**Product brief: palletizing arm with needle gripper, for rubber**

**Who needs it**
- Rubber mixing plants stack warm, tacky blocks by hand. Suction cups do not hold them and clamps squash them.
- They want a floor-standing robot arm that picks blocks with needles and stacks them flat.

**Load and work**
- Blocks up to 50 kg, about 1,050 × 300 × 150 mm, laid side by side. The gripper must stay inside the block's outline.
- Needle tips must reach from 150 to 1,400 mm above the floor, with the tool axis 1.3 to 2.0 m from the turning axis.
- The block stays level. It can be turned half a turn either way.
- The arm turns through at least 300° in all, and makes a loaded quarter turn within 1.5 s.

**Site**
- Floor space for the stand: 1.0 × 1.0 m, on concrete that takes anchors.
- No more than 1,000 kg complete, for the plant's forklift.
- Supply: 400 V three-phase, 12.5 kW of drive power, air at 6 bar. The control cabinet stands outside the fence and is a separate project.
- Indoors, 5 to 40 °C, with talc and rubber dust.
- Tool interface: ISO 9409-1-125-6-M10, so that plants can fit other grippers.

**Safety and service**
- A power or air failure must drop neither arm nor block.
- If the control fails, the arm must not wreck itself.
- Two-shift running. Routine service without taking the arm apart.

**Business**
- 120 a year.
- Works cost up to €22,000, without the cabinet.
- We have machining, sheet metal, welding, painting and assembly in house. Foundries, forges, moulders, extruders, gear cutters, heat treaters and component dealers are within reach.

The designer's answer:

**What the block asks of the arm**

The gripper will weigh about 45 kg, so the flange carries 95 kg. With the arm stretched out, the wrist is 2.04 m ahead of the shoulder axis. The load and gripper alone give 95 × 9.81 × 2.04 = 1,900 N m there, and 95 × 9.81 × 1.06 = 990 N m at the elbow. With the arm's own weight I estimate under 4,300 and 1,900 N m.

**Decisions**

1. **Arm lengths and stand.** The lower arm is 1,000 mm between axes and the forearm 1,060. The tool axis lies 205 ahead of the wrist. At pallet level this reaches 2.34 m. A 420 mm pedestal puts the shoulder 962 above the floor. Without it, the top outer corner of the stack would need the forearm 33° above level; with it, 2° is enough.

2. **Keeping the block level.** A fifth servo at the wrist would do it, but it costs a motor, a reducer and an amplifier, and the 12.5 kW is already used. Two parallelograms in series do it without a drive: turret horn, rear rod and rocker, then rocker, upper rod and wrist horn. The rocker's arms are 420 and 320 long. Their angles keep the linkages at least 22° from flat within the working range.

3. **Where the elbow is driven.** A push rod from the turret would keep the motor low. Over 140° of elbow travel its crank would come within 20° of flat at both ends, where only 34% of its lever is left. I put the drive at the elbow. It weighs about 45 kg and adds 45 × 9.81 × 0.985 = 435 N m at the shoulder, which the shoulder drive can carry.

4. **Four drives, 12.5 kW.** Each is a bought servo with a spring brake and a cycloidal reducer.
   - Waist: 3 kW, 139:1, 1,960 N m rated and 4,900 peak. Inertia at full reach is about 1,000 kg m² (estimate), so it gains 4.9 rad/s² and reaches 120°/s in 0.43 s. A quarter turn takes 0.75 + 0.43 = 1.2 s.
   - Shoulder: 5.5 kW, 185:1, 4,500 N m against under 4,300. A 9 kN gas spring on a 119 mm lever takes off about 1,070 N m at full forward lean.
   - Elbow: 3 kW, 156:1, 2,000 N m against under 1,900.
   - Tool: 1 kW, 66:1, 150 N m. Block and gripper have about 8.5 kg m², so 270°/s is reached in 0.27 s.

5. **A hollow waist.** Leads outside the turret would have to wrap around it for 340° of turn. A hollow reducer lets them rise through the middle, so its motor stands beside it and drives through a 30:120 gear pair. Between their clamps the leads lie free for at least 1.1 m: 170° / 1.1 m = 155°/m, with cable rated for 180. The main bearings are tapered rollers rated for 12.5 kN m of tilt. I estimate 12.3 at the shoulder's peak torque.

6. **Ends of travel.** A solid 27 mm pin stops the waist. Shoulder and elbow have pins with polyurethane sleeves and a neck that folds before the castings break. The shoulder's folds at 18 kN m, which is 90 kN at 200 mm. The slim rods cannot carry a hard stop for the forearm's tilt. A two-headed safety switch at the wrist opens the stop circuit there instead. The brakes' hand release is to run through this switch too, as a released arm could otherwise sink until the rods lie flat. A held key is to override it when the arm must be brought back or a person freed. Neither is drawn yet.

7. **Cast arm, welded stand.** At 120 a year a wooden pattern pays and a die does not. Welding the turret and arms from plate would mean many joints beside precise bores. Base, turret, arms, rocker and rods are therefore sand-cast ductile iron. Grey iron would be cheaper, but a hit on the shoulder stop puts about 305 MPa into the base (estimate). Ductile EN-GJS-500-7 yields at 320, too near for an estimate, so the base's stress and the iron's grade must be settled before release. The wrist is A356 aluminium, because iron weighs 2.6 times as much and this weight hangs at the arm's end. The pedestal has only straight members, so it is welded from S235 tube and plate.

8. **Pivots that live in dust.** Each rod end has a pin pressed into the rod and two tapered bearings 32005 in the housing, behind a lip seal and a cap. A shim under the cap sets the preload. Rocker and wrist turn on larger pairs.

9. **Needles and stripper.** Sixteen straight needles, 9.5 thick, stand in two rows and reach 112 below the side walls. Each sits 18 deep in a close socket. A swing at 9.8 m/s² puts 31 N sideways on each, about 87 mm from the socket: 2.7 N m, or 32 MPa. Two 40 mm cylinders push a plate down 125 mm, 4 past the tips, with 1,500 N at 6 bar. The box is aluminium plate and bar, since each kilogram saved relieves every drive.

**Making**
- Iron castings: 1.5° draft, 3 mm of stock on machined faces, milled on the gantry and drilled in jigs.
- Pins and shafts: 42CrMo4, turned and ground. Their seal tracks are induction hardened.
- Caps, spacers and washers: C45, turned.
- Pedestal: sawn tube and cut plate, welded. The top is ground and drilled afterwards, so welding cannot pull the base's seat out of true.
- Brackets, vane and gripper walls: laser-cut, and bent where needed.
- Bought: motors, reducers, bearings, seals, gas spring, cylinders, valve, safety switch, sockets and junction boxes.

**Assembly**
1. Weld the pedestal, finish its top and paint it.
2. Fit the waist reducer and motor to the turret and the base below it. Press in the cable tube and draw the leads through.
3. Bolt this to the pedestal and close the connector panel.
4. Fit the shoulder drive, lower arm and balancer.
5. Add the forearm with its drive, then the wrist with its own, and the safety switch.
6. Press both pins into each rod on the bench. Set the rods into their horns, swing them up and slide the rocker over the free pins.
7. Fit the remaining bearings and caps from outside, then boxes, conduit and gripper.

For service, the gear rooms have grease plugs and the pivots are repacked under their caps. The encoder cell is changed from outside. The connector panel draws out 200 mm with its clamp.

**Check against the brief**
- 50 kg: not shown. The elbow drive has only 5% in hand on estimated weights. Its load must be calculated from the finished parts, and a stronger reducer fitted if it falls short; the motor's 19 × 156 = 2,960 N m leaves room for one. The grip is to be tested. Each needle must hold at least 50 × 9.81 / 16 = 31 N at rest, and let go below (1,500 + 490) / 16 = 124 N. Braked at 9.8 m/s² on the way down, with the vented stripper's 7 kg on the block, it must hold 2 × 57 × 9.81 / 16 = 70 N. The shoulder's peak torque can brake harder than that, so the test must include an emergency stop on the way down, at full speed and reach.
- Gripper inside the block: met, 940 × 256 mm.
- Working zone: met at all four corners, with the forearm between 82° below and 2° above level. From 8° below level upward the switch limits its tilt to 40°/s, so the top layers go slower.
- Block level, half a turn either way: met, by the rods and ±360°.
- Turning: met, 340°.
- Quarter turn: 1.2 s by estimate, to be tested.
- Stand: met, 904 × 860 mm. It must be anchored: its weight and the block's resist about 3.9 kN m of tipping, and full reach gives about 5.5. The anchors must be sized for a crash, with about 24.6.
- Mass: met, 865 kg by estimate.
- 400 V, 12.5 kW, 6 bar: met, with 400 V motors of 3 + 5.5 + 3 + 1 = 12.5 kW and a stripper for 6 bar.
- Tool interface: met, six M10 on a 125 circle and an 80 mm recess.
- Dust and temperature: to be tested. The bearings of arm and rods are sealed; the balancer's bushed eyes are not.
- Power or air failure: all four motors have spring brakes, and the valve vents the stripper. The shoulder's brake holds 45 × 185 = 8.3 kN m against 4.3. The elbow's needs at least 1,900 / 156 = 12.2 N m, which its order must state. The block then hangs on needle friction, to be tested.
- Control failure: missed in part. Waist, shoulder and elbow have hard stops, but the waist's pin is too weak for a motor that still pushes. Forearm tilt has only the switch, which does nothing while the key for hand release is held. What keeps the rods from lying flat then must be found before release. The tool axis has no stop. It needs a trailing one, as a fixed one cannot leave it half a turn either way. How that fits beside the spirals of hose and lead, and stops the tool before they run out, has to be worked out.
- Two-shift running: not shown. Bearing and reducer life and motor heat have to be calculated, then tested.
- Routine service: met, with plugs, caps and cell reached from outside.
- Cost: not costed, so €22,000 is open until parts and shop hours are added up. Rods in place of a fifth servo, sand castings and a welded stand serve it.

Weak spots, of which I accept only the last:
- The waist bearings have little in hand: 12.3 of 12.5 kN m in work, and about 24.6 of 25 in a crash with the brake on. Both are estimates, so this stays open until the tilt is worked out from real weights. If it is over, the waist needs a stronger reducer.
- The waist pin absorbs about 2.2 kJ, which is just the arm's energy at full reach. A motor that still pushes adds to that, so a stronger pin has to be worked out. It stops the arm harder, so its seat in the turret, the stop block and the tilt on the shoulder's bearings have to be checked with it.
- Shoulder and elbow stop pins are renewed after a hit.

The stronger waist pin, the tool stop and what keeps the rods from lying flat during hand release are not in the model below yet, and hold up its release. So do the open checks of the base's stress, the elbow's load and the waist's tilt. The anchors must be sized before the first arm is set up.

design.py (build123d, millimetres) builds the pieces and their assembly, and ends with product, the parts list, where each made piece names the folder of its shop programs. Its other words: bodies: what moves as one, the first standing still; joins: how the copies of a body hold; joints: a tree, each at 0 in the pose drawn; loops: pins that close a linkage; couples: gears, screws, belts and cables; cables: drawn only; order: each copy with the way it comes from, and how far; show: about six seconds of the product at work; stands: false if it is held, hung or bolted down; mounted: what a wall, door or bench holds; yearly: how many are made in a year; spec: the ratings, loads, sizes and flows of such a product; drives: what moves each axis; tools: tool points with their payload; unit: two parts of one bought reducer or screw. Part 1 of 5:

FILE: design.py
"""Four-axis palletizing robot on a welded pedestal, with a needle gripper for rubber."""

import math
from collections import namedtuple
from functools import cache

from build123d import *


def polar(radius, angle, about=(0, 0)):
    return about[0] + radius * math.cos(math.radians(angle)), about[1] + radius * math.sin(math.radians(angle))


def circle_of(d, count, first=0, about=(0, 0)):
    return [polar(d / 2, first + 360 * k / count, about) for k in range(count)]


def clusters(d, count, pitch, first, about=(0, 0)):
    """Three groups of holes, which lie between the cranks of a cycloidal reducer."""
    return [polar(d / 2, first + 120 * g + pitch * (k - (count - 1) / 2), about) for g in range(3) for k in range(count)]


def four(x, y, about=(0, 0)):
    return [(about[0] + sx * x, about[1] + sy * y) for sx, sy in ((1, 1), (-1, 1), (-1, -1), (1, -1))]


def mirrored(values):
    return sorted([*values, *(-v for v in values)])


# ---- Axes. A link lies in its own XY plane; its z is the depth from the arm's middle plane toward the rods.
LOWER_ARM, FOREARM, REAR_CRANK, FRONT_CRANK = 1000, 1060, 420, 320
LEAN_BACK, FOREARM_DIP, REAR_ANGLE, FRONT_ANGLE, GRIPPER_TURN = 35, 20, 161, 34, 8
SHOULDER = (235, 962)
ELBOW = polar(LOWER_ARM, 90 + LEAN_BACK, SHOULDER)
WRIST = polar(FOREARM, -FOREARM_DIP, ELBOW)
REAR_TIP, FRONT_TIP = polar(REAR_CRANK, REAR_ANGLE), polar(FRONT_CRANK, FRONT_ANGLE)
TURRET_HORN = polar(REAR_CRANK, REAR_ANGLE, SHOULDER)
ROCKER_REAR, ROCKER_FRONT = polar(REAR_CRANK, REAR_ANGLE, ELBOW), polar(FRONT_CRANK, FRONT_ANGLE, ELBOW)
WRIST_HORN = polar(FRONT_CRANK, FRONT_ANGLE, WRIST)
TOOL_AHEAD = 205
WAIST_RANGE, LEAN_RANGE, OPENING_RANGE, TOOL_RANGE = (-170, 170), (-49, 80), (32, 172), (-360, 360)
# The controller also links shoulder and elbow: it keeps the forearm between 108 below and 12 above level, short of where the
# upper parallelogram goes flat, at 34 above. The joints below list only their own ranges
# A safety switch at the wrist has two heads. Beyond FOREARM_TRIPS both are off their vane, and the stop circuit opens, whatever the encoders count.
# Over the last SLOW_ZONE before each trip one head is off, and it opens if the forearm tilts faster than 40 degrees a second. The brakes then stop
# the forearm at 20 above level; from full speed on both axes, tripped as it enters the zone, at 26
FOREARM_TRIPS, SLOW_ZONE = (-110, 14), 22
# Zero pins go in with the waist at WAIST_ZERO, the lower arm upright, the forearm level and the gripper square. That of the waist goes through
# the turret into the stop block; the others go through their link into the open end of the hole of the reducer's case dowel
WAIST_ZERO, WAIST_ZERO_PIN = -35, 8

# ---- Shop sizes
DRAFT, STOCK, LEAD_IN = 1.5, 3, 0.5
EDGE_BREAK = 1  # on machined edges of castings and heavy plate that a hand meets
RAMP, RAMP_ANGLE = 3, 30  # leads an O-ring into its bore
FIXTURE = 6.6  # holes by which a casting is bolted to the machine table
PRESS, HEAVY_PRESS, SLIP, DOWEL_SLIP = 0.05, 0.08, 0.05, 0.02  # added to or taken off the shaft; a dowel's play is in the hole
# What a spigot centres is clocked by a diamond pin. Its two lands look along the circle, so its hole may lie 0.15 nearer to the spigot or farther from it.
DIAMOND_PRESS, DIAMOND_SLIP, DIAMOND_LAND, DIAMOND_FLANK = 0.02, 0.03, 1 / 6, 30  # ground: shank p6, head e7, both in holes H7; a land's share of the diameter
SHIM = 0.5  # picked at assembly to set the preload of a pair of tapered bearings
PITCH = {3: 0.5, 4: 0.7, 5: 0.8, 6: 1, 8: 1.25, 10: 1.5, 12: 1.75, 16: 2}
TAP_DRILL = {3: 2.5, 4: 3.3, 5: 4.2, 6: 5, 8: 6.8, 10: 8.5, 12: 10.2, 16: 14}
CLEAR = {3: 3.4, 4: 4.5, 5: 5.5, 6: 6.6, 8: 9, 10: 11, 12: 13.5, 16: 17.5}
HEAD = {3: 5.5, 4: 7, 5: 8.5, 6: 10, 8: 13, 10: 16, 12: 18, 16: 24}  # ISO 4762
KEY = {3: 2.5, 4: 3, 5: 4, 6: 5, 8: 6, 10: 8, 12: 10, 16: 14}
COUNTERBORE = {4: 7.6, 5: 9.5, 6: 11, 8: 14.5, 10: 17.5, 12: 20, 16: 26}
SUNK_HEAD = 2.24  # ISO 10642, times the thread
GREASE_PLUG, GREASE_PITCH, GREASE_PLUG_LONG, GREASE_THREAD, GREASE_WAY = 10, 1, 8, 10, 6  # DIN 906 M10 x 1; a nipple DIN 71412 fits the same thread

# ---- Pedestal
PEDESTAL_TOP, TOP_PLATE, TOP_THICK, FRAME_WIDE = 420, 690, 18.6, 686
LEG, CROSS_RAIL, TUBE_WALL, TUBE_CORNER = 76.2, 63.5, 4.76, 7
CROSS_LEVELS = {108: (0, 1, 2, 3), 230: (0, 2, 3)}  # heights, and the sides that have a rail there
LIP_WIDE, LIP_THICK, LIP_PROUD = 82.55, 12.7, 5  # a mitred flat bar under each top rail
FOOT_SIZE, FOOT_INSET, FOOT_THICK, FOOT_CORNER, ANCHOR_HOLE = 200, (252, 230), 15.88, 46, 22
ANCHORS = [(422, 345), (295, 398)]
GUSSET_HIGH, GUSSET_WIDE, GUSSET_TIP, GUSSET_THICK = 210, 80, 8, 9.53
LEG_AT = (FRAME_WIDE - LEG) / 2
TOP_RAIL_AT, LIP_AT = (FRAME_WIDE - CROSS_RAIL) / 2, (FRAME_WIDE - LIP_WIDE) / 2 + LIP_PROUD
LEG_LONG = PEDESTAL_TOP - TOP_THICK - CROSS_RAIL - LIP_THICK - FOOT_THICK

# ---- Bought drives
Connector = namedtuple("Connector", "thread pitch high plug long")
M23, M40 = Connector(23, 1, 14, 28, 36), Connector(40, 1.5, 18, 46, 70)  # circular connectors for 30 A and 70 A
Motor = namedtuple("Motor", "frame flange pilot pilot_high circle screw shaft shaft_long key centre_screw long cover o_ring power")
MOTOR_3KW = Motor(180, 18, 114.3, 3.2, 200, 12, 35, 79, 10, 8, 200, 36, 124, M23)
MOTOR_5KW = MOTOR_3KW._replace(long=320, power=M40)
MOTOR_1KW = Motor(80, 8, 70, 3, 90, 5, 19, 35, 6, 5, 150, 28, 71, M23)
# z runs from the output face: nose, front and back of the flange, whole length. pin clocks the case, at pin_angle on its screw circle; dowels clock the output.
Reducer = namedtuple("Reducer", "d spigot carrier nose front back long plate bore circle count screw crank_at sun crank first output ratio pin pin_angle dowel dowels")
WAIST_UNIT = Reducer(322, 270, 230, 8, 8, 36, 88, 30, 66, 296, 16, 12, 78, 44, 26, 90, [(16, clusters(176, 3, 24, 90))], 34.86, 12, 0, 12, [polar(100, 130)])
WAIST_ROLLERS = (14, 12)  # width and depth of the waist's tapered main bearings; the other units run on balls
# The shoulder's output screws hold 14 kN m by friction, against its peak of 11.25; one dowel clocks them
SHOULDER_UNIT = Reducer(316, 272, 232, 16, 36, 63, 120, 24, 54, 294, 16, 12, 52, 15, 26, 88,
                        [(10, clusters(184, 5, 12.5, 88)), (16, clusters(132, 2, 25, 88))], 185, 12, 157.5, 16, [polar(100, 128)])
ELBOW_UNIT = Reducer(256, 222, 196, 15, 33, 57, 100, 24, 54, 239, 16, 10, 46, 12, 24, 4,
                     [(10, clusters(176, 5, 16.5, 4) + clusters(130, 2, 28, 4))], 156, 8, 112.5, 8, [polar(90, 184)])
TOOL_UNIT = Reducer(160, 128, 112, 6, 18, 34, 66, 16, 32, 146, 12, 6, 27, 7, 12, 0, [(8, clusters(98, 2, 28, 0))], 66, 6, 0, 6, [polar(49, 35)])
O_CORD, O_GROOVE, SCALLOP_DEEP = 3, (2.4, 4), 13
Bearing = namedtuple("Bearing", "bore d wide")
ROD_BEARING, WRIST_BEARING, ROCKER_BEARING = Bearing(25, 47, 15), Bearing(35, 62, 18), Bearing(50, 80, 20)  # 32005, 32007, 32010
GEAR_BEARING = Bearing(70, 110, 20)  # 6014
ROD_SEAL, WRIST_SEAL, ROCKER_SEAL, TUBE_SEAL = Bearing(30, 42, 7), Bearing(45, 62, 8), Bearing(60, 80, 8), Bearing(58, 80, 8)  # DIN 3760
HUB_CAP_SEAL = Bearing(62, 80, 7)  # DIN 3760
GEAR_BEARING_FIT, GEAR_BEARING_RELIEF = 0.02, (100, 2)  # k6 on its journal; it slides into an H7 seat, whose shoulder touches the outer ring only
ROD_ABUTMENT, WRIST_ABUTMENT, HUB_ABUTMENT = 41, 55, 73  # the bore of what backs a cup, clear of the cage

# ---- Stops: a steel pin with a polyurethane sleeve on shoulder and elbow, a bare one on the waist, each just past the end of the range.
# Those of shoulder and elbow slide into deep sockets, each on one screw, and have a neck that is weaker than socket and lug. It holds the drive's
# peak torque and folds at 18 and 7 kN m, which takes up a hit at full speed in about 5 degrees. A pin that was hit is renewed.
Buffer = namedtuple("Buffer", "spigot deep neck neck_long d long head")
SHOULDER_PAD, ELBOW_PAD = Buffer(40, 80, 30, 30, 56, 76, 46), Buffer(30, 52, 20, 21, 42, 52, 36)
BUFFER_HEAD, BUFFER_FLOOR, NECK_CORNER, SLEEVE_GRIP = 4, 9, 3, 1  # a sleeve's bore is so much under its pin

# ---- Base; z from its underside
BASE_HALF, BASE_CORNER, FLANGE_HIGH, PAD_HIGH, DECK_TOP, DECK_SEAT, DECK_UNDER = 282, 173, 20, 32, 170, 166, 140
BASE_BOLTS = four(245, 165) + four(165, 245)
BASE_DOWELS, DOWEL, BASE_FIXTURE = [(212, -212), (-212, -212)], 12, [(262, 0), (-90, 262), (-90, -262)]  # the fixture holes
BASE_CONE = [(0, 10, 0), (241, 10, 0), (197, 92, 40), (190, 167, 6), (0, 167, 0)]
BASE_HOLLOW = [(0, -30, 0), (225, -30, 0), (226, 8, 20), (183, 89, 110), (178, 144, 14), (116, 144, 4), (112, 137, 3), (0, 137, 0)]
BOX_BACK, BOX_TOP, BOX_WALL = -326, 138, 12
BOX_PLAN = [(-331, -90, 6), (-283, -109, 10), (-140, -109, 16), (-140, 109, 16), (-283, 109, 10), (-331, 90, 6)]
PANEL_MID, PANEL_SIZE, PANEL_THICK, PANEL_OPENING = 69, (166, 122), 3.04, (136, 98)
GASKET_THICK, GASKET_SQUEEZED, GASKET_SLEEVE = 5, 3.5, 8
PANEL_SCREWS = four(76, 44, (0, PANEL_MID))
POWER_SOCKET, SHOULDER_SOCKET, SIGNAL_SOCKET, AIR_INLET = (36, 86), (-24, 92), (-42, 42), (-57, 72)
POWER_THREAD, SIGNAL_THREAD, AIR_THREAD, SOCKET_DEEP = 50, 32, 12, 26
PANEL_EARTH, BASE_EARTH, FORE_EARTH, WRIST_EARTH, LUG_THICK = (-8, 58), (59, 107), (812, -16), (246, -20), 0.8
BOARD_AT, BOARD_SIZE, BOARD_THICK, BOARD_GAP = (31, 37), (62, 28), 1.6, 12
BOARD_HOLES, BOARD_PLUG, BOARD_CELL_PLUG = four(27, 10), (-8, -8), (15, -8)
CELL, CELL_AT, HOLDER_D, HOLDER_FLANGE, HOLDER_DEEP, HOLDER_CAP = (14.5, 50.5), (-264, -64), 21, (64, 28, 3), 54, (18, 24, 6)  # an AA cell
HOLDER_SCREWS = [(s, 0) for s in mirrored([25])]
CONDUIT_D, CONDUIT_SQUEEZED = 28, 27
EARTH_PAD, EARTH_PAD_UNDER = (-270, -246, 49, 110), 96  # looks at the panel's opening
# The base's lead clamp stands on a bracket of the connector panel, and comes out with it
BASE_CLAMP, SHELF_TOP, SHELF_FOOT, SHELF_THICK, SHELF_BEND, SHELF_WIDE, SHELF_HEAD = (-193, 12), 58, 24, 4.76, 6, 40, 26
SHELF_SCREWS = [(y, 33) for y in (21, 41)]
STOP_RADIUS, STOP_BLOCK, STOP_PIN_D, STOP_PIN_LONG, STOP_PIN_SEAT, STOP_PIN_DEEP = 213, (40, 40, 200), 27, 57, 664, 56
STOP_BLOCK_AT, STOP_FOOT = (7 - STOP_RADIUS, 0), (104, 130, 180)  # the foot spreads the way that the block is struck: width, from and to what height
DRAIN_AT, DRAIN_LEVEL, DRAIN_MOUTH = 108, 155, 191.5  # the waist's grease leaves through carrier and deck

# ---- Waist; heights from the floor
WAIST_FACE = PEDESTAL_TOP + DECK_SEAT
DRUM_D, DRUM_BOTTOM, DRUM_ROOF, DRUM_TOP, CENTRE_BOSS_D, CENTRE_TOP = 344, WAIST_FACE + WAIST_UNIT.back, 724, 736, 170, 766
MODULE, PINION_TEETH, GEAR_TEETH, BACKLASH = 2, 30, 120, 0.08
WAIST_MOTOR = polar(MODULE * (PINION_TEETH + GEAR_TEETH) / 2, 78)
GEAR_SEAT, GEAR_WIDE, GEAR_WEB, GEAR_BORE, GEAR_HUB_TOP = 697, 20, 10, 80, 728
GEAR_SCREWS, GEAR_BEARING_TOP = circle_of(100, 6), GEAR_HUB_TOP + GEAR_BEARING.wide
TUBE_SEAL_AT = GEAR_BEARING_TOP + GEAR_BEARING_RELIEF[1]
MOTOR_PAD, STOOL_D = 804, 147
PINION_LONG, PINION_WIDE, PINION_HUB, WASHER_THICK = 104, 24, 52, 5
TUBE_TOP, TUBE_BORE, TUBE_COLLAR, GROMMET_BORE = 778, 50.8, (63, 6), 46
# All leads rise through the tube, between two clamps: a strap round a split rubber insert. Each lead's diameter, and its place in the insert
CLAMP_D, CLAMP_SQUEEZED, CLAMP_BAND, CLAMP_HALF, CLAMP_LEVEL, CLAMP_RING = 46, 45, 18, 39, 808, 15
CLAMP_SCREWS = [(0, s) for s in mirrored([32.5])]
LEADS = {"shoulder power": (15, (0, 0)), **{name: (d, polar(CLAMP_RING, angle)) for name, d, angle in (
    ("shoulder encoder", 7, 0), ("waist encoder", 7, 40), ("waist power", 12, 90), ("elbow power", 10, 150), ("tool power", 8, 200), ("air", 8, 250), ("arm signals", 9, 310))}}
CLAMP_POST = [(34, 750, 0), (54, 750, 0), (52, CLAMP_LEVEL + 12, 3), (CLAMP_SQUEEZED / 2, CLAMP_LEVEL + 12, 2), (CLAMP_SQUEEZED / 2, CLAMP_LEVEL - 10, 1), (34, CLAMP_LEVEL - 10, 2)]

# ---- Turret
WALL_FAR, WALL_NEAR, WALL_WEB = -10, 100, 8
TURRET_WALL = [(-220, 676, 8), (234, 676, 8), (376, 872, 12), (235, 1010, 12), (94, 1050, 12), (60, 995, 40), (-120, 997, 85), (-116, 1099, 10),
               (-207, 1099, 10), (-212, 960, 200), (-190, 902, 30), (-233, 790, 60)]
TURRET_WINDOW = [(-91, 715, 12), (122, 715, 12), (122, 832, 20), (92, 862, 150), (72, 905, 25), (-40, 905, 50), (-91, 860, 50)]
TURRET_POCKETS = [[(-184, 915, 12), (-42, 975, 10), (-120, 1004, 40), (-136, 1032, 9), (-184, 1032, 9)],
                  [(-150, 902, 8), (-120, 858, 12), (-60, 920, 70), (58, 920, 18), (52, 974, 18), (-25, 964, 200)],
                  [(-200, 700, 10), (-108, 700, 10), (-108, 812, 30), (-204, 768, 10)]]
FRONT_POCKET, FRONT_WEB = [(140, 700, 10), (216, 700, 20), (284, 792, 9), (205, 790, 140), (140, 824, 9)], 40  # the front leg takes the waist's torque
PLATFORM, LEDGE, LEDGE_NEAR = (-222, 239, 660, 690), (-120, 102, 644, 706), 268
HOUSING_D, SHOULDER_FACE, SHOULDER_MOTOR_SEAT, MOTOR_BOSS_D = 338, 118, -40, 236
Lug = namedtuple("Lug", "faces root tip back levels")  # a pair: the angles of their struck faces, their radii, the angle that a buttress spans, and their z
SHOULDER_LUGS, SHOULDER_BUFFER = Lug((-15.5, 132.5), HOUSING_D / 2, 214, 52, (-12, 53)), polar(200, -16)  # the upper lug
HORN_BOSS_D, HORN_FACE, HORN_RELIEF_D = 88, 105, 120
SPRING_EYE, EYE_BOSS_D, EYE_BOSS_FACE, EYE_PIN_DEEP = (-193, 835), 100, 185.8, 55
PLUG_RADIUS, WAIST_PLUGS = 99, [(-60, 112), (-105, -70)]  # each gear room has a plug to fill it and one to vent it
WAIST_PLUG_LEVEL, TURRET_STRAP = DRUM_TOP + 6, (-130, 915)
TRAY_AT, TRAY_SEAT, TRAY_WIDE, TRAY_DEEP, TRAY_HIGH, TRAY_LIP, TRAY_THICK, TRAY_BEND = (-13, 227), 697, 246, 86, 42, 26, 4.76, 6
GUIDE_AT, GUIDE_BLOCK, GUIDE_THICK, GUIDE_LONG, GUIDE_DROP, GUIDE_ANGLE, GUIDE_BEND = (40, 227), (50.8, 64, 38.1), 3.04, 92, 22, 40, 6
TRAY_SCREWS = [(-70, TRAY_AT[1] + s) for s in (-24, 24)]
GUIDE_SCREWS = [(GUIDE_AT[0] + s, GUIDE_AT[1]) for s in (-14, 14)]
STRAP_THICK, STRAP_BAND, STRAP_FOOT, STRAP_NECK, STRAP_HALF, STRAP_HOLES = 1.52, 16, 44, 19, 31, (15, 25)

# ---- Lower arm; x from the shoulder to the elbow
ARM_FAR, ARM_PARTING, ARM_SHOULDER, ARM_NEAR, ARM_WALL = 104, 122, 255, 275, 10
ARM_OUTLINE = [(-64, -192, 55), (180, -188, 600), (700, -149, 900), (918, -148, 36), (1000, -40, 36), (960, 56, 36), (620, 55, 400),
               (280, 58, 500), (150, 86, 80), (45, 58, 130), (-48, -48, 150)]
ARM_FACE = [(-39, -167, 32), (178, -162, 580), (699, -126, 920), (906, -124, 14), (975, -50, 14), (940, -14, 14), (620, 33, 420),
            (277, 34, 520), (151, 62, 58), (57, 36, 108), (-25, -58, 128)]
ARM_FLARE = [(690, 0, 14), (1000, 0, 14), (985, 130, 14), (862, 134, 70), (795, 60, 130), (690, 48, 14)]
HUB_D, HUB_FACE, HEAD_D, HEAD_FAR, HEAD_RIM, HEAD_FACE, HEAD_DISH_D, ELBOW_FACE = 326, 158, 256, 72, 138, 125, 220, 85
HUB_LAND, HEAD_LAND = (300, ARM_FAR + 1), (236, HEAD_FAR + 1)  # faced where they turn beside the reducers' cases: diameter and z
CHEEK_INSIDE = 245
HUB_BLEND, HEAD_BLEND = 16, 30  # the beam runs into hub and head over fillets
FORK_BLEND = 10  # the fork's roots at hub and cheek
ARM_FORK = [(-215, -165, 12), (60, -165, 22), (190, 200, 12), (-215, 200, 12)]
ARM_HOLLOW = [(60, -210, 10), (900, -210, 10), (850, -30, 150), (860, 100, 10), (168, 100, 10)]
ARM_WINDOWS, ARM_WINDOW = [(222, -45), (611, -49)], (105, 62)
ACCESS_AT, ACCESS_SIZE, ACCESS_ANGLE = (58, -38), (64, 32), 58
ARM_STRAPS = [(128, -43), (692, -49)]
SPRING_PIN = (2, -121)
ELBOW_STOP, ELBOW_STOP_NEAR = [(110, 102), (205, 111), (207, 126), (190, 139), (110, 148)], 111
ELBOW_SOCKET_FACE, EAR_RELIEF_D = ELBOW_STOP_NEAR - BUFFER_FLOOR - ELBOW_PAD.deep, 292  # the ear reaches round the forearm's housing
ELBOW_BUFFER = polar(172, 122, (LOWER_ARM, 0))
# The shoulder pin's socket stands inside the arm, where three ribs from the walls meet; half of their outline, about the pin
SOCKET_RIBS = [(-120, -8, 6), (-55, -8, 30), (-8, -55, 30), (-8, -200, 6), (8, -200, 6), (8, -55, 30), (56, 0, 30)]
SHOULDER_SOCKET_TOP = HUB_LAND[1] + SHOULDER_PAD.deep + BUFFER_FLOOR
STUB_FLANGE, STUB_SEAT = (96, 10), 62
STUB_RELIEF = 0.5  # the stub's flange lies back from the face that the elbow's carrier is screwed to

# ---- Balancer
SPRING_PLANE, SPRING_BARREL, SPRING_ROD, SPRING_PIN_D, SPRING_EYE_WIDE, REAR_EYE_D = 204, 60, 28, 36, 36, 76
SPRING_PIN_HEAD, SPRING_PIN_DEEP, SPRING_CAP, SPRING_CAP_SCREWS = (57, 5), 14, (60, 8), circle_of(18, 2, 35)
# The front eye floats between a spacer and the pin's own step, which both stand on floors bored with the fork's seats
FORK_BORE, FORK_FLOOR, FORK_SPOT, EYE_FLOAT = 48, HUB_FACE - 4, ARM_NEAR - 2, 0.5
BARREL_LONG, BELLOWS_FROM, BELLOWS_TO, BELLOWS_FOLDS = 335, 70, 258, 7
PIN_PLACE = polar(math.hypot(*SPRING_PIN), 90 + LEAN_BACK + math.degrees(math.atan2(SPRING_PIN[1], SPRING_PIN[0])), SHOULDER)
SPRING_LONG = math.dist(SPRING_EYE, PIN_PLACE)
SPRING_ANGLE = math.degrees(math.atan2(PIN_PLACE[1] - SPRING_EYE[1], PIN_PLACE[0] - SPRING_EYE[0]))

# ---- Forearm; x from the elbow to the wrist
FORE_HALF, FORE_WALL, FORE_HOUSING_D, FORE_FACE, ELBOW_MOTOR_SEAT, TIP_D, TIP_HALF = 52, 8, 280, 68, -70, 88, 55
FORE_HOUSING_BACK, FORE_THREAD = -58, (118, 112)
FORE_OUTLINE = [(0, -112, 22), (75, -112, 40), (220, -66, 330), (560, -44, 2000), (900, -36, 600), (1060, -41, 22), (1060, 42, 22),
                (122, 129, 600), (0, 130, 22)]
FORE_WINDOW = [(175, -26, 15), (487, 10, 17), (487, 48, 17), (175, 76, 15)]
FORE_FAR_WINDOW = [(205, -22, 15), (487, 10, 17), (487, 48, 17), (205, 73, 15)]
FORE_SLOT_AT, FORE_SLOT = (826, 17), (122, 26)
ELBOW_LUGS = Lug((121.5, 278.5), FORE_HOUSING_D / 2, 190, 34, (-38, 16))  # the lower lug
FORE_STRAP, FORE_BOX, ELBOW_MOTOR_TURN = (522, 26), (678, 17), 193
# A junction box: its size, its screws, and its entries as cable, wall (0 is the rear one), place along the wall, height
Junction = namedtuple("Junction", "size ears entries")
FORE_JUNCTION = Junction((125, 80, 57), (45, 46), {"conduit in": (CONDUIT_D, 0, 9, 23), "power": (10, 0, -23, 41), "encoder": (7, 0, -24, 15),
                                                   "conduit out": (CONDUIT_D, 180, 0, 30), "earth": (4, 180, 25, 11), "switch": (5, 180, -25, 11)})
WRIST_JUNCTION = Junction((84, 52, 40), (38, 31), {"conduit in": (CONDUIT_D, 0, 0, 21), "power": (8, 90, 15, 24), "encoder": (6, 90, -10, 24),
                                                   "air": (8, 270, 22, 16), "valve": (6, 270, -22, 22), "earth": (4, 180, -5, 11)})
GLAND_LONG = 16
SWITCH_RADIUS, SWITCH, SWITCH_FOOT, SWITCH_SCREWS = 69, (66, 26, 42), 16, [(-25, 0), (-45, 0)]  # it looks at a vane on the wrist's far cap
SWITCH_HEAD = polar(SWITCH_RADIUS, SLOW_ZONE / 2)
SWITCH_AT, VANE_RADII, VANE_THICK = (FOREARM - SWITCH_HEAD[0], 0), (28, 82), 3.04

# ---- Rocker and rods
ROCKER_PLANE, ROCKER_HALF, ROCKER_WEB, ROCKER_RIM, ROCKER_HUB_D, ROCKER_HUB, ROCKER_BOSS_D = 195, 21, 7, 15, 108, (130, 232), 78
ROCKER_OUTLINE = [(-397, 108, 24), (-150, 66, 260), (-25, -42, 24), (40, -25, 24), (95, 50, 160), (272, 146, 24), (256, 208, 24),
                  (170, 182, 250), (-140, 174, 2000), (-397, 163, 24)]
ROCKER_WINDOW = [(-212, 104, 13), (-98, 84, 140), (-42, 46, 14), (38, 46, 14), (146, 135, 15), (-180, 131, 13)]
ROCKER_PAD, BRACKET_TOP, BRACKET_THICK, BRACKET_DEEP = (180, 156), 222, 3.04, 58
BRACKET_BEND, BRACKET_WIDE, BRACKET_FOOT, BRACKET_STRAP, BRACKET_RISE = 3.04, 62, 11, 28, BRACKET_TOP - ROCKER_PAD[1]
BRACKET_SCREWS = [(ROCKER_PAD[0] + s, ROCKER_PAD[1]) for s in (-15, 15)]
# The hub's bearings stand back to back, with the rocker's own web between their cups. The cap is piloted on the stub and presses the outer cone
ROCKER_SHOULDER, HUB_WEB, HUB_PILOT, HUB_SHIM_BORE = 143, 29.5, 4, 40
ROCKER_MOUTH, ROCKER_CAP, ROCKER_CAP_SCREWS = (85, 224), (83, 225, 235), circle_of(28, 2)
ROD_PLANE, ROD_EYE_D, ROD_EYE_HALF, REAR_ROD_HALF, UPPER_ROD_HALF = 135, 80, 25, 19, 16
REAR_ROD_BOW, REAR_ROD_WIDE, REAR_POCKET_WIDE, REAR_POCKETS = 75, (76, 85), 50, [(84, 468), (532, 916)]
UPPER_ROD_WIDE, UPPER_POCKET_WIDE, DIMPLE_D, DIMPLE_FROM_EYE = 58, 36, 26, 58
# A rod pivot; z from the face of the housing that looks at the rod
PIVOT_LONG, PIVOT_GAP, PIVOT_LIP, PIVOT_SHOULDER, PIVOT_SPACER, PIN_HEAD = 60, 5, 3, 13, 10, (44, 4)
PIVOT_CORE, ROD_CAP_D, CAP_THICK, ROD_CAP_SCREWS = 29, 68, 8, circle_of(56, 6, 30)
PIN_SEAT, PIN_STEP, PIN_CENTRE = 32, 2, 4  # the press seat steps down to the seal's track, which so passes the eye untouched
PIVOT_END = PIVOT_SHOULDER + 2 * ROD_BEARING.wide + PIVOT_SPACER
ROCKER_FACE = ROD_PLANE + ROD_EYE_HALF + PIVOT_GAP

# ---- Wrist; from its pivot
CHEEK_IN, CHEEK_OUT, CHEEK_PANEL, CHEEK_RIM, WRIST_BOSS_D, WRIST_BOSS_FACE, WRIST_HORN_D = 58, 88, 76, 14, 100, 92, 80
NEAR_CHEEK = [(0, -46, 20), (95, -84, 150), (243, -88, 40), (303, 179, 20), (234, 190, 20), (172, 72, 200), (0, 36, 20)]
FAR_CHEEK = [(0, -46, 20), (95, -84, 150), (243, -88, 40), (262, 26, 20), (0, 34, 20)]
WRIST_SLOT_AT, WRIST_SLOT, WRIST_PLUG = (150, -22), (86, 26), (202, -76)
CUP_D, CUP_TOP, WELL_D, WRIST_BOTTOM, TOOL_MOTOR_SEAT = 176, 28, 146, -108, -52
WRIST_BEARING_AT, WRIST_CAP_D, WRIST_CAP_SCREWS, WRIST_BOX = 67, 92, circle_of(76, 6, 30), (150, -25)
VANE_SCREWS, CHEEK_THREADS = WRIST_CAP_SCREWS[1:3], [(x, 20) for x in (153, 178, 203)]
TOOL_FACE = WRIST_BOTTOM - TOOL_UNIT.back
FLANGE_D, FLANGE_THICK, FLANGE_LIP, FLANGE_DOWEL, FLANGE_RECESS = 160, 18, 4, 10, (80, 8)  # ISO 9409-1-125-6-M10
FLANGE_SCREWS, FLANGE_DOWEL_AT = circle_of(125, 6, 30), polar(62.5, 60)

# ---- Gripper; z from the top of its box
GRIP_LONG, GRIP_WIDE, GRIP_HIGH, SIDE_THICK, END_THICK = 940, 255, 116, 6.35, 9.53
END_DROP, END_FOOT = 13, 31
SIDE_HOLES, SIDE_HOLE_D, SIDE_HOLE_Z = mirrored([135, 370]), 30, -58
RAIL_WIDE, RAIL_LONG, RAIL_SLOT, RAIL_LIP, RAIL_SLOT_DEEP, RAIL_CORE = 30, 770, 8.2, 2.2, 9, 6.8  # profile 30 x 60, slot 8
ADAPTER_LONG, ADAPTER_THICK, ADAPTER_RECESS = 190, 12.7, 3
BAR_WIDE, BAR_HIGH, NEEDLE_BAR_UNDER = 38.1, 25.4, -91
NEEDLE_D, NEEDLE_OUT, NEEDLE_POINT, NEEDLE_THREAD, NEEDLE_ROW, NEEDLE_PLACES = 9.525, 112, 22, 17, 99, mirrored([88, 201, 314, 427])
# The shank stands two diameters deep in a close socket, which takes the bending; the stud and its lock nut only hold it up
NEEDLE_SOCKET, NEEDLE_STUD, NEEDLE_FLATS, NEEDLE_RELIEF = (9.55, 18), 6, (8, 22, 32), (4.6, 3)
STRIPPER_TOP, STRIPPER_THICK, STRIPPER_GAP, STRIPPER_HOLE, STROKE = -101, 6.35, 3, 12.5, 125
CYLINDER_AT, CYLINDER, CYLINDER_BORE, GUIDE_ROD, GUIDE_ROD_AT, CYLINDER_PLATE = 230, (54, 120, 150), 40, 16, 43, 10
BULKHEAD_THICK, BULKHEAD_SCREWS, STRIPPER_SCREWS = 12.7, four(14, 25, (0, -45)), four(14, 20)
SIDE_SCREWS, RAIL_SCREWS, ADAPTER_SCREWS = mirrored([40, 265]), mirrored([110, 340]), mirrored([70])
VALVE_AT, VALVE, VALVE_SCREWS = 270, (28, 80, 27), mirrored([30])
CLIP_AT, CLIP, CLIP_BORES = 150, (32, 16, 12), {"air": (8, -10), "valve": (6, 10)}  # holds the spirals' ends on the rail
INSIDE_LONG, RAIL_AT = GRIP_LONG - 2 * END_THICK, (GRIP_WIDE - RAIL_WIDE) / 2
BAR_AT = GRIP_WIDE / 2 - SIDE_THICK - BAR_WIDE / 2
BAR_LEVELS = (-BAR_HIGH / 2, NEEDLE_BAR_UNDER + BAR_HIGH / 2)
BULKHEAD_AT = CYLINDER_AT - (CYLINDER[1] + BULKHEAD_THICK) / 2
NEEDLE_SEAT = NEEDLE_BAR_UNDER + NEEDLE_SOCKET[1]
NEEDLE_LONG = GRIP_HIGH + NEEDLE_OUT + NEEDLE_SEAT
FLANGE_LEVEL = 2 * RAIL_WIDE + ADAPTER_THICK - ADAPTER_RECESS


# ================================================================ Sketches and features

def outline(corners, z=0, inset=0):
    """A closed outline, anticlockwise through corners (x, y, radius), moved inward by inset."""
    points, bends = [Vector(c[0], c[1], z) for c in corners], []
    for k, point in enumerate(points):
        come, go = (point - points[k - 1]).normalized(), (points[(k + 1) % len(points)] - point).normalized()
        turn = math.atan2(come.cross(go).Z, come.dot(go))
        side, left = math.copysign(1, turn), Vector(0, 0, 1).cross(come + go).normalized()
        point += left * (inset / math.cos(turn / 2))
        radius = max(corners[k][2] - side * inset, 1) if corners[k][2] else 0
        reach = radius * math.tan(abs(turn) / 2)
        bends.append((point - come * reach, point + left * (side * radius * (1 / math.cos(turn / 2) - 1)), point + go * reach))
    edges = []
    for (start, middle, end), after in zip(bends, bends[1:] + bends[:1]):
        if (end - start).length > 1e-6:
            edges.append(Edge.make_three_point_arc(start, middle, end))
        if (after[0] - end).length > 1e-6:
            edges.append(Edge.make_line(end, after[0]))
    return Wire(edges)


def oblong(x0, x1, y0, y1, radius):
    return [(x0, y0, radius), (x1, y0, radius), (x1, y1, radius), (x0, y1, radius)]


def centred(size, radius, at=(0, 0)):
    return oblong(at[0] - size[0] / 2, at[0] + size[0] / 2, at[1] - size[1] / 2, at[1] + size[1] / 2, radius)


def lug_outlines(lugs, about=(0, 0)):
    """Two stop lugs whose radial faces look at each other, each with a buttress behind it."""
    corners = ((lugs.root - 20, -14, 7), (lugs.root + 4, 0, 20), (lugs.tip, 0, 7), (lugs.tip, 7, 12), (lugs.root - 20, lugs.back, 7))
    return [[(*polar(radius, face + way * behind, about), rounding) for radius, behind, rounding in corners][::way] for face, way in zip(lugs.faces, (-1, 1))]


def lofted(*outlines):
    return Solid.make_loft(list(outlines), ruled=True)


def softened(solid, radius, *levels):
    """Rounds the edges that lie at these heights."""
    edges = [e for e in solid.edges() for z in levels if abs(e.position_at(0).Z - z) + abs(e.position_at(0.5).Z - z) < 1e-4]
    return solid.fillet(radius, edges) if radius else solid


def slab(corners, z0, z1, parting, edge=0, inset=0, draft=DRAFT):
    """An outline raised from z0 to z1, with draft away from the parting and rounded free edges."""
    widest = min(max(parting, z0), z1)
    insets = {z: inset + abs(z - widest) * math.tan(math.radians(draft)) for z in sorted({z0, widest, z1})}
    corners = [(x, y, max(radius, max(insets.values()) + edge + 1)) for x, y, radius in corners]
    solid = lofted(*(outline(corners, z, inward) for z, inward in insets.items()))
    return softened(solid, edge, *(z for z in (z0, z1) if z != widest))


def opening(corners, z0, z1, parting):
    """A window that is narrowest at the parting."""
    return slab(corners, z0, z1, parting, draft=-DRAFT)


def turned(profile):
    """A solid of revolution about Z through corners (radius, z) or (radius, z, rounding)."""
    return Solid.revolve(Face(outline([(*p, 0)[:3] for p in profile])).rotate(Axis.X, 90), 360, Axis.Z)


def boss(at, d, z0, z1, parting, edge=0):
    widest = min(max(parting, z0), z1)
    side = [(d / 2 - abs(z - widest) * math.tan(math.radians(DRAFT)), z, edge * (z != widest)) for z in sorted({z0, widest, z1})]
    return Pos(*at) * turned([(0, z0), *side, (0, z1)])


def drafted(d, rise):
    """The diameter of a boss, so far from the parting."""
    return round(d - 2 * abs(rise) * math.tan(math.radians(DRAFT)), 1)


def sleeve(bore, d, z0, z1):
    return turned([(bore / 2, z0), (d / 2, z0), (d / 2, z1), (bore / 2, z1)])


def prism(corners, z0, z1):
    return Solid.extrude(Face(outline(corners, z0)), (0, 0, z1 - z0))


def blend(solid, radius):
    """Adds a solid to the part that is being built, with a fillet where the two meet."""
    add(solid)
    fillet(edges(Select.NEW), radius)


FLIP = Rot(180, 0, 0)
UPRIGHT = Rot(-90, 0, 0)  # stands a turned shape along a link's Y

# Machined features. axis: the tool's; points: the other two coordinates; the tool goes from top to floor.
Cut = namedtuple("Cut", "kind name axis points d top floor rough pitch", defaults=[0, 0])


def faced(name, axis, points, d, top, floor, rough=0):
    """A round area milled down to floor; rough is the hole that is already there."""
    return Cut("face", name, axis, points, d, top, floor, rough)


def planed(name, axis, point, size, top, floor):
    return Cut("plane", name, axis, [point], size, top, floor)


def seat(name, axis, points, d, top, floor, rough=0):
    """An H7 bore with a lead-in."""
    return Cut("seat", name, axis, points, d, top, floor, rough)


def bored(name, axis, points, d, top, floor):
    """An H7 bore that goes on from the floor of a larger one; top is that one's mouth."""
    return Cut("bore", name, axis, points, d, top, floor)


def ring_seat(name, axis, points, d, top, floor, rough):
    """An H7 bore that an O-ring enters over a ramp."""
    return Cut("ring seat", name, axis, points, d, top, floor, rough)


def eased(name, axis, points, d, face, way):
    """The broken rim of a round face that looks that way along the axis."""
    return Cut("edge", name, axis, points, d, face, face - way * EDGE_BREAK)


def drilled(name, axis, points, d, top, floor):
    return Cut("drill", name, axis, points, d, top, floor)


def sunk(name, axis, points, d, top, floor):
    return Cut("counterbore", name, axis, points, d, top, floor)


def countersunk(name, axis, points, screw, top, floor):
    return Cut("countersink", name, axis, points, screw, top, floor)


def tapped(name, axis, points, screw, top, floor, pitch=0):
    return Cut("tap", name, axis, points, screw, top, floor, pitch=pitch or PITCH[screw])


def grease_port(name, axis, points, top, end, way=GREASE_WAY):
    """A blind thread for a taper plug, and the way on from it to the gear room."""
    floor = top + math.copysign(GREASE_THREAD, end - top)
    return [tapped(f"{name} plug", axis, points, GREASE_PLUG, top, floor, GREASE_PITCH), drilled(f"{name} way", axis, points, way, floor, end)]


def reamed(name, axis, points, d, top, floor):
    return Cut("ream", name, axis, points, d, top, floor)


def fixture(axis, points, top, floor):
    return Cut("fixture", "fixture holes", axis, points, FIXTURE, top, floor)


def in_space(axis, point, level):
    u, v = point
    return Vector({"X": (level, u, v), "Y": (u, level, v), "Z": (u, v, level)}[axis])


def tool_way(cut):
    return in_space(cut.axis, (0, 0), math.copysign(1, cut.top - cut.floor))


def pilot_hole(cut):
    """Diameter and full depth of the drill that a hole starts with."""
    depth = abs(cut.top - cut.floor)
    if cut.kind == "tap":
        return TAP_DRILL[cut.d] if cut.pitch == PITCH[cut.d] else cut.d - cut.pitch, depth + 3 * cut.pitch
    if cut.kind == "ream":
        return cut.d - (0.2 if cut.d < 13 else 0.5), depth + 0.5
    return CLEAR[cut.d] if cut.kind == "countersink" else cut.d, depth


def machine(cuts):
    """Takes these features off the part that is being built."""
    for cut in cuts:
        depth = abs(cut.top - cut.floor)
        if cut.kind == "plane":
            a, b = (in_space(cut.axis, (cut.points[0][0] + s * cut.d[0] / 2, cut.points[0][1] + s * cut.d[1] / 2), level) for s, level in ((-1, cut.top), (1, cut.floor)))
            add(Solid.make_box(*(abs(v) for v in b - a), Plane(tuple(map(min, zip(a, b))))), mode=Mode.SUBTRACT)
            continue
        r, (drill, drill_depth) = cut.d / 2, pilot_hole(cut)
        point = [(0, -drill_depth - 0.3 * drill), (drill / 2, -drill_depth)]
        side = {"seat": [(0, -depth), (r, -depth), (r, -LEAD_IN), (r + LEAD_IN, 0)],
                "ring seat": [(0, -depth), (r, -depth), (r, -RAMP), (r + RAMP * math.tan(math.radians(RAMP_ANGLE)), 0)],
                "drill": [*point, (r, 0)],
                "fixture": [*point, (r, 0)],
                "countersink": [*point, (drill / 2, drill / 2 - SUNK_HEAD * r), (SUNK_HEAD * r, 0)],
                "tap": [*point, (drill / 2, -depth), (r, -depth), (r, 0)],
                "ream": [*point, (drill / 2, -depth), (r, -depth), (r, 0)]}.get(cut.kind, [(0, -depth), (r, -depth), (r, 0)])
        tool = turned([(r + depth, -2 * depth), (r + depth, depth), (r - 2 * depth, depth)] if cut.kind == "edge" else [*side, (0, 0)])
        add([Plane(in_space(cut.axis, p, cut.top), z_dir=tool_way(cut)).location * tool for p in cut.points], mode=Mode.SUBTRACT)


def case_screws(unit, about=(0, 0)):
    return circle_of(unit.circle, unit.count, 180 / unit.count, about)


def case_pin(unit, about=(0, 0), turn=0):
    return polar(unit.circle / 2, unit.pin_angle + turn, about)


def motor_screws(motor, about=(0, 0), turn=0):
    return circle_of(motor.circle, 4, 45 + turn, about)


def strap_screws(at):
    return four(*STRAP_HOLES, at)


def moved(points, to):
    return [(to[0] + x, to[1] + y) for x, y in points]


def turned_over(points):
    return [(x, -y) for x, y in points]


def pivot_cuts(points, face, way):
    """The housing of a rod pivot, worked from its cap's side. face looks at the rod; way leads from there to the cap."""
    end, shoulder = face + way * PIVOT_LONG, face + way * PIVOT_SHOULDER
    return [faced("cap face", "Z", points, 98, end + way * (STOCK + 1), end),
            faced("pin clearance", "Z", points, ROD_SEAL.bore + 4, end, face - way * (STOCK + 0.5)),
            seat("bearing seat", "Z", points, ROD_BEARING.d, end, shoulder, ROD_SEAL.bore + 4),
            seat("seal seat", "Z", points, ROD_SEAL.d, shoulder, face + way * PIVOT_LIP, ROD_SEAL.bore + 4),
            tapped("cap screws", "Z", [(x + u, y + v) for x, y in points for u, v in ROD_CAP_SCREWS], 4, end, end - way * 10)]


def room_back(unit, face):
    return face - unit.long - 7


def housing_room(unit, face, rim, motor_seat):
    """The cored room for a sunk reducer: stock on its two seats, a relief behind them, and the hole for the motor's spigot."""
    flange, back = face - unit.back + STOCK, room_back(unit, face)
    return turned([(0, motor_seat - 30), (52, motor_seat - 30), (53, motor_seat + 16, 4), (76, motor_seat + 16, 6), (84, back, 6),
                   (unit.spigot / 2 + 3, back, 5), (unit.spigot / 2 + 3, flange - 36, 3), (unit.spigot / 2 - STOCK, flange - 30, 3),
                   (unit.spigot / 2 - STOCK, flange), (unit.d / 2 - 2, flange, 3), (unit.d / 2 - 2, rim + 30), (0, rim + 30)])


def housing_cuts(unit, at, face, rim, motor_seat, turn=0, stock=STOCK):
    flange = face - unit.back
    return [faced("rim", "Z", [at], unit.d + 44, rim + stock + 1, rim, unit.d - 8),
            faced("flange seat", "Z", [at], unit.d + 2, rim, flange, unit.spigot - 10),
            ring_seat("reducer spigot", "Z", [at], unit.spigot, flange, flange - 34, unit.spigot - 8),
            reamed("case dowel", "Z", [case_pin(unit, at)], unit.pin, flange, flange - unit.pin),
            tapped("case screws", "Z", case_screws(unit, at), unit.screw, flange, flange - 2 * unit.screw + 2),
            faced("motor face", "Z", [at], MOTOR_BOSS_D + 16, motor_seat - STOCK - 1, motor_seat, 100),
            eased("motor face", "Z", [at], drafted(MOTOR_BOSS_D, motor_seat), motor_seat, -1),
            seat("motor spigot", "Z", [at], MOTOR_3KW.pilot, motor_seat, motor_seat + 17, 102),
            tapped("motor screws", "Z", motor_screws(MOTOR_3KW, at, turn), 12, motor_seat, motor_seat + 20),
            *grease_port("grease", "Z", circle_of(2 * PLUG_RADIUS, 2, turn, at), motor_seat, room_back(unit, face) + STOCK)]


def casting(skin, rooms, cuts):
    """A casting: its outside, less the cored rooms, then machined."""
    with BuildPart() as part:
        add(skin)
        for room in rooms:
            add(room, mode=Mode.SUBTRACT)
        machine(cuts)
    return part.part


# ================================================================ Castings

BASE_PLAN = [(BASE_HALF, -BASE_CORNER, 40), (BASE_HALF, BASE_CORNER, 40), (BASE_CORNER, BASE_HALF, 40), (-BASE_CORNER, BASE_HALF, 40),
             (-BASE_HALF, BASE_CORNER, 40), (-BASE_HALF, -BASE_CORNER, 40), (-BASE_CORNER, -BASE_HALF, 40), (BASE_CORNER, -BASE_HALF, 40)]


@cache
def base_skin():
    with BuildPart() as part:
        add(slab(BASE_PLAN, -STOCK, PAD_HIGH + 2, -STOCK, 4))
        with PolarLocations(0, 4):
            add(slab([(150, -95, 10), (310, -165, 10), (310, 165, 10), (150, 95, 10)], FLANGE_HIGH, 50, 50, 5), mode=Mode.SUBTRACT)
        blend(turned(BASE_CONE), 4)
        blend(boss((0, 0), 262, 160, DECK_TOP + STOCK, 0, 2), 3)
        with PolarLocations(0, 4, start_angle=45):
            blend(lofted(outline(oblong(170, 262, -13, 13, 11), 25), outline(oblong(170, 193, -9, 9, 8), 132)), 3)  # ribs
        blend(slab(BOX_PLAN, -STOCK, BOX_TOP, -STOCK, 5), 4)
        split(bisect_by=Plane.YZ.offset(BOX_BACK))
        (thick, wide, top), (foot, sole, waist) = STOP_BLOCK, STOP_FOOT
        block = lofted(*(outline(centred((thick + 2, across), 7, STOP_BLOCK_AT), z, (z - sole) * math.tan(math.radians(DRAFT))) for across, z in ((foot, sole), (wide + 2, waist), (wide + 2, top))))
        blend(softened(block, 3, top), 4)
    return part.part


def base_rooms():
    return [turned(BASE_HOLLOW), sleeve(0, TUBE_SEAL.bore - 8, 120, 200),
            slab(BOX_PLAN, -30, BOX_TOP - BOX_WALL, -STOCK, 6, BOX_WALL) - slab(oblong(*EARTH_PAD, 4), EARTH_PAD_UNDER, BOX_TOP, BOX_TOP, 2, draft=0),
            Plane.YZ.location * prism(centred(PANEL_OPENING, 10, (0, PANEL_MID)), -345, -300)]

BASE_CUTS = [
    fixture("Z", BASE_FIXTURE, -STOCK, FLANGE_HIGH + 1),
    fixture("Z", BASE_FIXTURE, -STOCK, 7)._replace(d=22),
    planed("sole", "Z", (-25, 0), (640, 590), -STOCK - 1, 0),
    faced("underside of the deck", "Z", [(0, 0)], 240, DECK_UNDER - STOCK - 1, DECK_UNDER, 44),
    faced("deck", "Z", [(0, 0)], 280, DECK_TOP + STOCK + 1, DECK_TOP, 44),
    seat("carrier pilot", "Z", [(0, 0)], WAIST_UNIT.carrier, DECK_TOP, DECK_SEAT, 44),
    seat("tube seat", "Z", [(0, 0)], TUBE_SEAL.bore, DECK_SEAT, DECK_UNDER - 1, 48),
    faced("bolt seats", "Z", BASE_BOLTS, 34, PAD_HIGH + STOCK, PAD_HIGH),
    drilled("cell holder", "Z", [CELL_AT], HOLDER_D + 1, BOX_TOP, BOX_TOP - BOX_WALL - 1),
    drilled("base bolts", "Z", BASE_BOLTS, CLEAR[16], PAD_HIGH, -1),
    drilled("carrier screws", "Z", turned_over(WAIST_UNIT.output[0][1]), CLEAR[16], DECK_SEAT, DECK_UNDER - 1),
    reamed("carrier dowel", "Z", turned_over(WAIST_UNIT.dowels), WAIST_UNIT.dowel, DECK_SEAT, DECK_SEAT - WAIST_UNIT.dowel),
    reamed("zero pin", "Z", [STOP_BLOCK_AT], WAIST_ZERO_PIN, STOP_BLOCK[2], STOP_BLOCK[2] - 10),
    *grease_port("drain", "Y", [(0, DRAIN_LEVEL)], DRAIN_MOUTH, DRAIN_AT - 2, GREASE_PLUG - GREASE_PITCH),
    drilled("drain", "Z", [(0, DRAIN_AT)], GREASE_WAY, DECK_SEAT, DRAIN_LEVEL),
    reamed("locating dowel", "Z", BASE_DOWELS[:1], DOWEL + DOWEL_SLIP, 0, PAD_HIGH + STOCK),
    drilled("clocking dowel", "Z", BASE_DOWELS[1:], DOWEL + 0.5, 0, PAD_HIGH + STOCK),
    tapped("earth screw", "X", [BASE_EARTH], 5, EARTH_PAD[0], EARTH_PAD[0] + 13),
    tapped("holder screws", "Z", moved(HOLDER_SCREWS, CELL_AT), 4, BOX_TOP, BOX_TOP - BOX_WALL - 2),
    tapped("panel screws", "X", PANEL_SCREWS, 5, BOX_BACK, BOX_BACK + 11)]


@cache
def make_base():
    return casting(base_skin(), base_rooms(), BASE_CUTS)


WAIST_MOTOR_AT = (WAIST_MOTOR[0], -WAIST_MOTOR[1])


@cache
def turret_skin():
    with BuildPart() as part:
        add(slab(TURRET_WALL, WALL_FAR, WALL_NEAR, 0, 5))
        add(opening(TURRET_WINDOW, WALL_FAR - 1, WALL_NEAR + 1, 0), mode=Mode.SUBTRACT)
        for pocket in TURRET_POCKETS:
            add(slab(pocket, WALL_WEB, WALL_NEAR + 1, WALL_NEAR + 1, 5), mode=Mode.SUBTRACT)
        add(slab(FRONT_POCKET, FRONT_WEB, WALL_NEAR + 1, WALL_NEAR + 1, 5), mode=Mode.SUBTRACT)
        add(boss(SHOULDER, HOUSING_D, -24, HORN_FACE + STOCK, 0, 3))
        blend(boss(SHOULDER, MOTOR_BOSS_D, SHOULDER_MOTOR_SEAT - STOCK, 0, 0, 2), 6)
        for lug in lug_outlines(SHOULDER_LUGS, SHOULDER):
            blend(slab(lug, *SHOULDER_LUGS.levels, 0, 3), 6)
        blend(boss(TURRET_HORN, HORN_BOSS_D, -12, HORN_FACE + STOCK, 0, 2), 6)
        blend(boss(SPRING_EYE, EYE_BOSS_D + 4, -14, EYE_BOSS_FACE + STOCK, 0, 6), 6)
        add(slab(oblong(*PLATFORM, 6), -60, 150, 0, 3, draft=1))
        add(slab(oblong(*LEDGE, 8), 90, LEDGE_NEAR, 0, 3, draft=1.2))
        add(slab(oblong(-258, -210, 672, 729, 6), -20, 20, 0, 3))  # lashing lug
        add(slab(oblong(STOP_RADIUS - 36, STOP_RADIUS + 24, 680, 734, 8), -40, 34, 0, 4))  # backs the stop pin
        add(UPRIGHT * turned([(0, DRUM_BOTTOM - STOCK), (DRUM_D / 2, DRUM_BOTTOM - STOCK), (DRUM_D / 2, DRUM_TOP, 8), (CENTRE_BOSS_D / 2, DRUM_TOP + 9, 5),
                              (CENTRE_BOSS_D / 2, CENTRE_TOP - 5, 5), (20, CENTRE_TOP + 2), (0, CENTRE_TOP + 2)]))
        with Locations(UPRIGHT * Pos(*WAIST_MOTOR)):
            blend(turned([(0, 668), (STOOL_D / 2, 668, 30), (STOOL_D / 2, MOTOR_PAD - 10), (0, MOTOR_PAD - 10)]), 3)
            blend(prism(centred((MOTOR_3KW.frame, MOTOR_3KW.frame), 16), MOTOR_PAD - 20, MOTOR_PAD + STOCK), 6)
        add(Rot(0, 90, 0) * prism(CLAMP_POST, -CLAMP_HALF - 1, CLAMP_HALF + 1))
    return part.part


def turret_rooms():
    spigot = WAIST_UNIT.spigot / 2
    return [UPRIGHT * turned([(0, DRUM_BOTTOM - 20), (spigot - STOCK, DRUM_BOTTOM - 20), (spigot - STOCK, DRUM_BOTTOM + 34, 3), (spigot + 3, DRUM_BOTTOM + 40, 3),
                              (spigot + 3, DRUM_ROOF - 2, 8), (51, DRUM_ROOF - 2, 3), (51, 744, 3), (27, 744, 3), (27, CENTRE_TOP + 12), (0, CENTRE_TOP + 12)]),
            UPRIGHT * Pos(*WAIST_MOTOR) * turned([(0, 682), (38, 682, 6), (38, MOTOR_PAD - 42, 8), (53, MOTOR_PAD - 22, 8), (53, MOTOR_PAD + 12), (0, MOTOR_PAD + 12)]),
            Pos(*SHOULDER) * housing_room(SHOULDER_UNIT, SHOULDER_FACE, WALL_NEAR, SHOULDER_MOTOR_SEAT),
            boss(TURRET_HORN, HORN_RELIEF_D, -40, HORN_FACE - PIVOT_LONG - STOCK, 0, 6),
            boss(SPRING_EYE, 68, -40, EYE_BOSS_FACE - EYE_PIN_DEEP - 16, 0, 12)]


TURRET_CUTS = [
    fixture("Y", [(222, 132), (-204, -42), (-104, 165)], LEDGE[3], LEDGE[2] - 1),
    *housing_cuts(SHOULDER_UNIT, SHOULDER, SHOULDER_FACE, WALL_NEAR, SHOULDER_MOTOR_SEAT, stock=HORN_FACE + STOCK - WALL_NEAR),
    faced("horn face", "Z", [TURRET_HORN], 104, HORN_FACE + STOCK + 1, HORN_FACE),
    *pivot_cuts([TURRET_HORN], HORN_FACE, -1),
    faced("balancer boss", "Z", [SPRING_EYE], 108, EYE_BOSS_FACE + STOCK + 1, EYE_BOSS_FACE),
    seat("balancer pin", "Z", [SPRING_EYE], SPRING_PIN_D, EYE_BOSS_FACE, EYE_BOSS_FACE - EYE_PIN_DEEP),
    faced("skirt", "Y", [(0, 0)], DRUM_D + 20, DRUM_BOTTOM - STOCK - 1, DRUM_BOTTOM, WAIST_UNIT.spigot - 10),
    eased("skirt", "Y", [(0, 0)], DRUM_D, DRUM_BOTTOM, -1),
    ring_seat("waist spigot", "Y", [(0, 0)], WAIST_UNIT.spigot, DRUM_BOTTOM, DRUM_BOTTOM + 40, WAIST_UNIT.spigot - 8),
    faced("roof", "Y", [(0, 0)], 130, DRUM_ROOF - STOCK, DRUM_ROOF, 98),
    seat("gear bearing seat", "Y", [(0, 0)], GEAR_BEARING.d, DRUM_ROOF, GEAR_BEARING_TOP, 50),
    faced("inner ring relief", "Y", [(0, 0)], GEAR_BEARING_RELIEF[0], GEAR_BEARING_TOP, TUBE_SEAL_AT, 50),
    seat("tube seal seat", "Y", [(0, 0)], TUBE_SEAL.d, TUBE_SEAL_AT, TUBE_SEAL_AT + TUBE_SEAL.wide, 52),
    faced("tube clearance", "Y", [(0, 0)], TUBE_SEAL.bore + 4, TUBE_SEAL_AT + TUBE_SEAL.wide, CENTRE_TOP + 3, 52),
    faced("stop pin face", "Y", [(STOP_RADIUS, 0)], 34, PLATFORM[2] - 1, STOP_PIN_SEAT),
    seat("stop pin seat", "Y", [(STOP_RADIUS, 0)], STOP_PIN_D, STOP_PIN_SEAT, STOP_PIN_SEAT + STOP_PIN_DEEP),
    tapped("waist case screws", "Y", case_screws(WAIST_UNIT), 12, DRUM_BOTTOM, DRUM_BOTTOM + 23),
    reamed("waist case dowel", "Y", [case_pin(WAIST_UNIT)], WAIST_UNIT.pin, DRUM_BOTTOM, DRUM_BOTTOM + WAIST_UNIT.pin),
    reamed("zero pin", "Y", [polar(-STOP_BLOCK_AT[0], 180 + WAIST_ZERO)], WAIST_ZERO_PIN, PLATFORM[2], PLATFORM[3] + 1),
    tapped("clamp screws", "Z", [(x, CLAMP_LEVEL) for _, x in CLAMP_SCREWS], 5, -CLAMP_SQUEEZED / 2, -CLAMP_SQUEEZED / 2 - 12),
    tapped("strap screws", "Z", strap_screws(TURRET_STRAP), 5, WALL_FAR, WALL_FAR + 11),
    planed("motor pad", "Y", WAIST_MOTOR_AT, (MOTOR_3KW.frame + 4, MOTOR_3KW.frame + 4), MOTOR_PAD + STOCK + 1, MOTOR_PAD),
    seat("waist motor spigot", "Y", [WAIST_MOTOR_AT], MOTOR_3KW.pilot, MOTOR_PAD, MOTOR_PAD - 6, 104),
    planed("tray seat", "Y", ((LEDGE[0] + LEDGE[1]) / 2, TRAY_AT[1]), (LEDGE[1] - LEDGE[0] + 16, TRAY_DEEP + 4), LEDGE[3] + 1, TRAY_SEAT),
    tapped("waist motor screws", "Y", motor_screws(MOTOR_3KW, WAIST_MOTOR_AT), 12, MOTOR_PAD, MOTOR_PAD - 24),
    tapped("tray screws", "Y", TRAY_SCREWS + GUIDE_SCREWS, 8, TRAY_SEAT, TRAY_SEAT - 18),
    *grease_port("waist grease", "Y", WAIST_PLUGS, WAIST_PLUG_LEVEL, DRUM_ROOF - 4)]


@cache
def make_turret():
    return casting(turret_skin(), turret_rooms(), TURRET_CUTS)


ARM_HEAD = (LOWER_ARM, 0)


def arm_beam(wall=0):
    """The lower arm's chamfered box, or with wall the room inside it."""
    slope = math.tan(math.radians(DRAFT))
    sides = [outline(ARM_OUTLINE, z, wall + abs(z - ARM_PARTING) * slope) for z in (ARM_FAR + wall, ARM_PARTING, ARM_SHOULDER - wall / 2)]
    return softened(lofted(*sides, outline(ARM_FACE, ARM_NEAR - wall, wall / 2)), 6, ARM_FAR + wall)


@cache
def lower_arm_skin():
    with BuildPart() as part:
        add(arm_beam())
        blend(slab(ARM_FLARE, ARM_FAR + 3, 152, ARM_PARTING, 9), 6)
        add(boss(ARM_HEAD, HEAD_D + 10, HEAD_RIM - 1, ARM_NEAR + 1, ARM_NEAR + 1, HEAD_BLEND), mode=Mode.SUBTRACT)  # room for the rocker's hub
        blend(boss((0, 0), HUB_D, ARM_FAR, HUB_FACE, ARM_PARTING, 5), HUB_BLEND)
        blend(boss(ARM_HEAD, HEAD_D, HEAD_FAR, HEAD_RIM, ARM_PARTING, 8), 4)
        ear = slab([(*polar(*p, ARM_HEAD), 10) for p in ELBOW_STOP], ELBOW_SOCKET_FACE - STOCK, ELBOW_STOP_NEAR, ARM_PARTING, 3)
        blend(ear - boss(ARM_HEAD, EAR_RELIEF_D, ELBOW_SOCKET_FACE - 2 * STOCK, HEAD_FAR, 0, 4), 3)
        for at, (d, z) in (((0, 0), HUB_LAND), (ARM_HEAD, HEAD_LAND), (SHOULDER_BUFFER, (SHOULDER_PAD.d, HUB_LAND[1]))):
            add(boss(at, d, z - STOCK, z + 4, ARM_PARTING))  # stock for the faced lands
        add(boss(ARM_HEAD, HEAD_DISH_D, HEAD_FACE, HEAD_RIM + 1, HEAD_RIM + 1, 5), mode=Mode.SUBTRACT)
        add(boss((0, 0), SHOULDER_UNIT.carrier - 2 * STOCK, ARM_FAR - STOCK, SHOULDER_FACE - STOCK, 0, 3), mode=Mode.SUBTRACT)
        add(boss(ARM_HEAD, ELBOW_UNIT.carrier - 2 * STOCK, HEAD_FAR - STOCK, ELBOW_FACE - STOCK, 0, 3), mode=Mode.SUBTRACT)
    return part.part
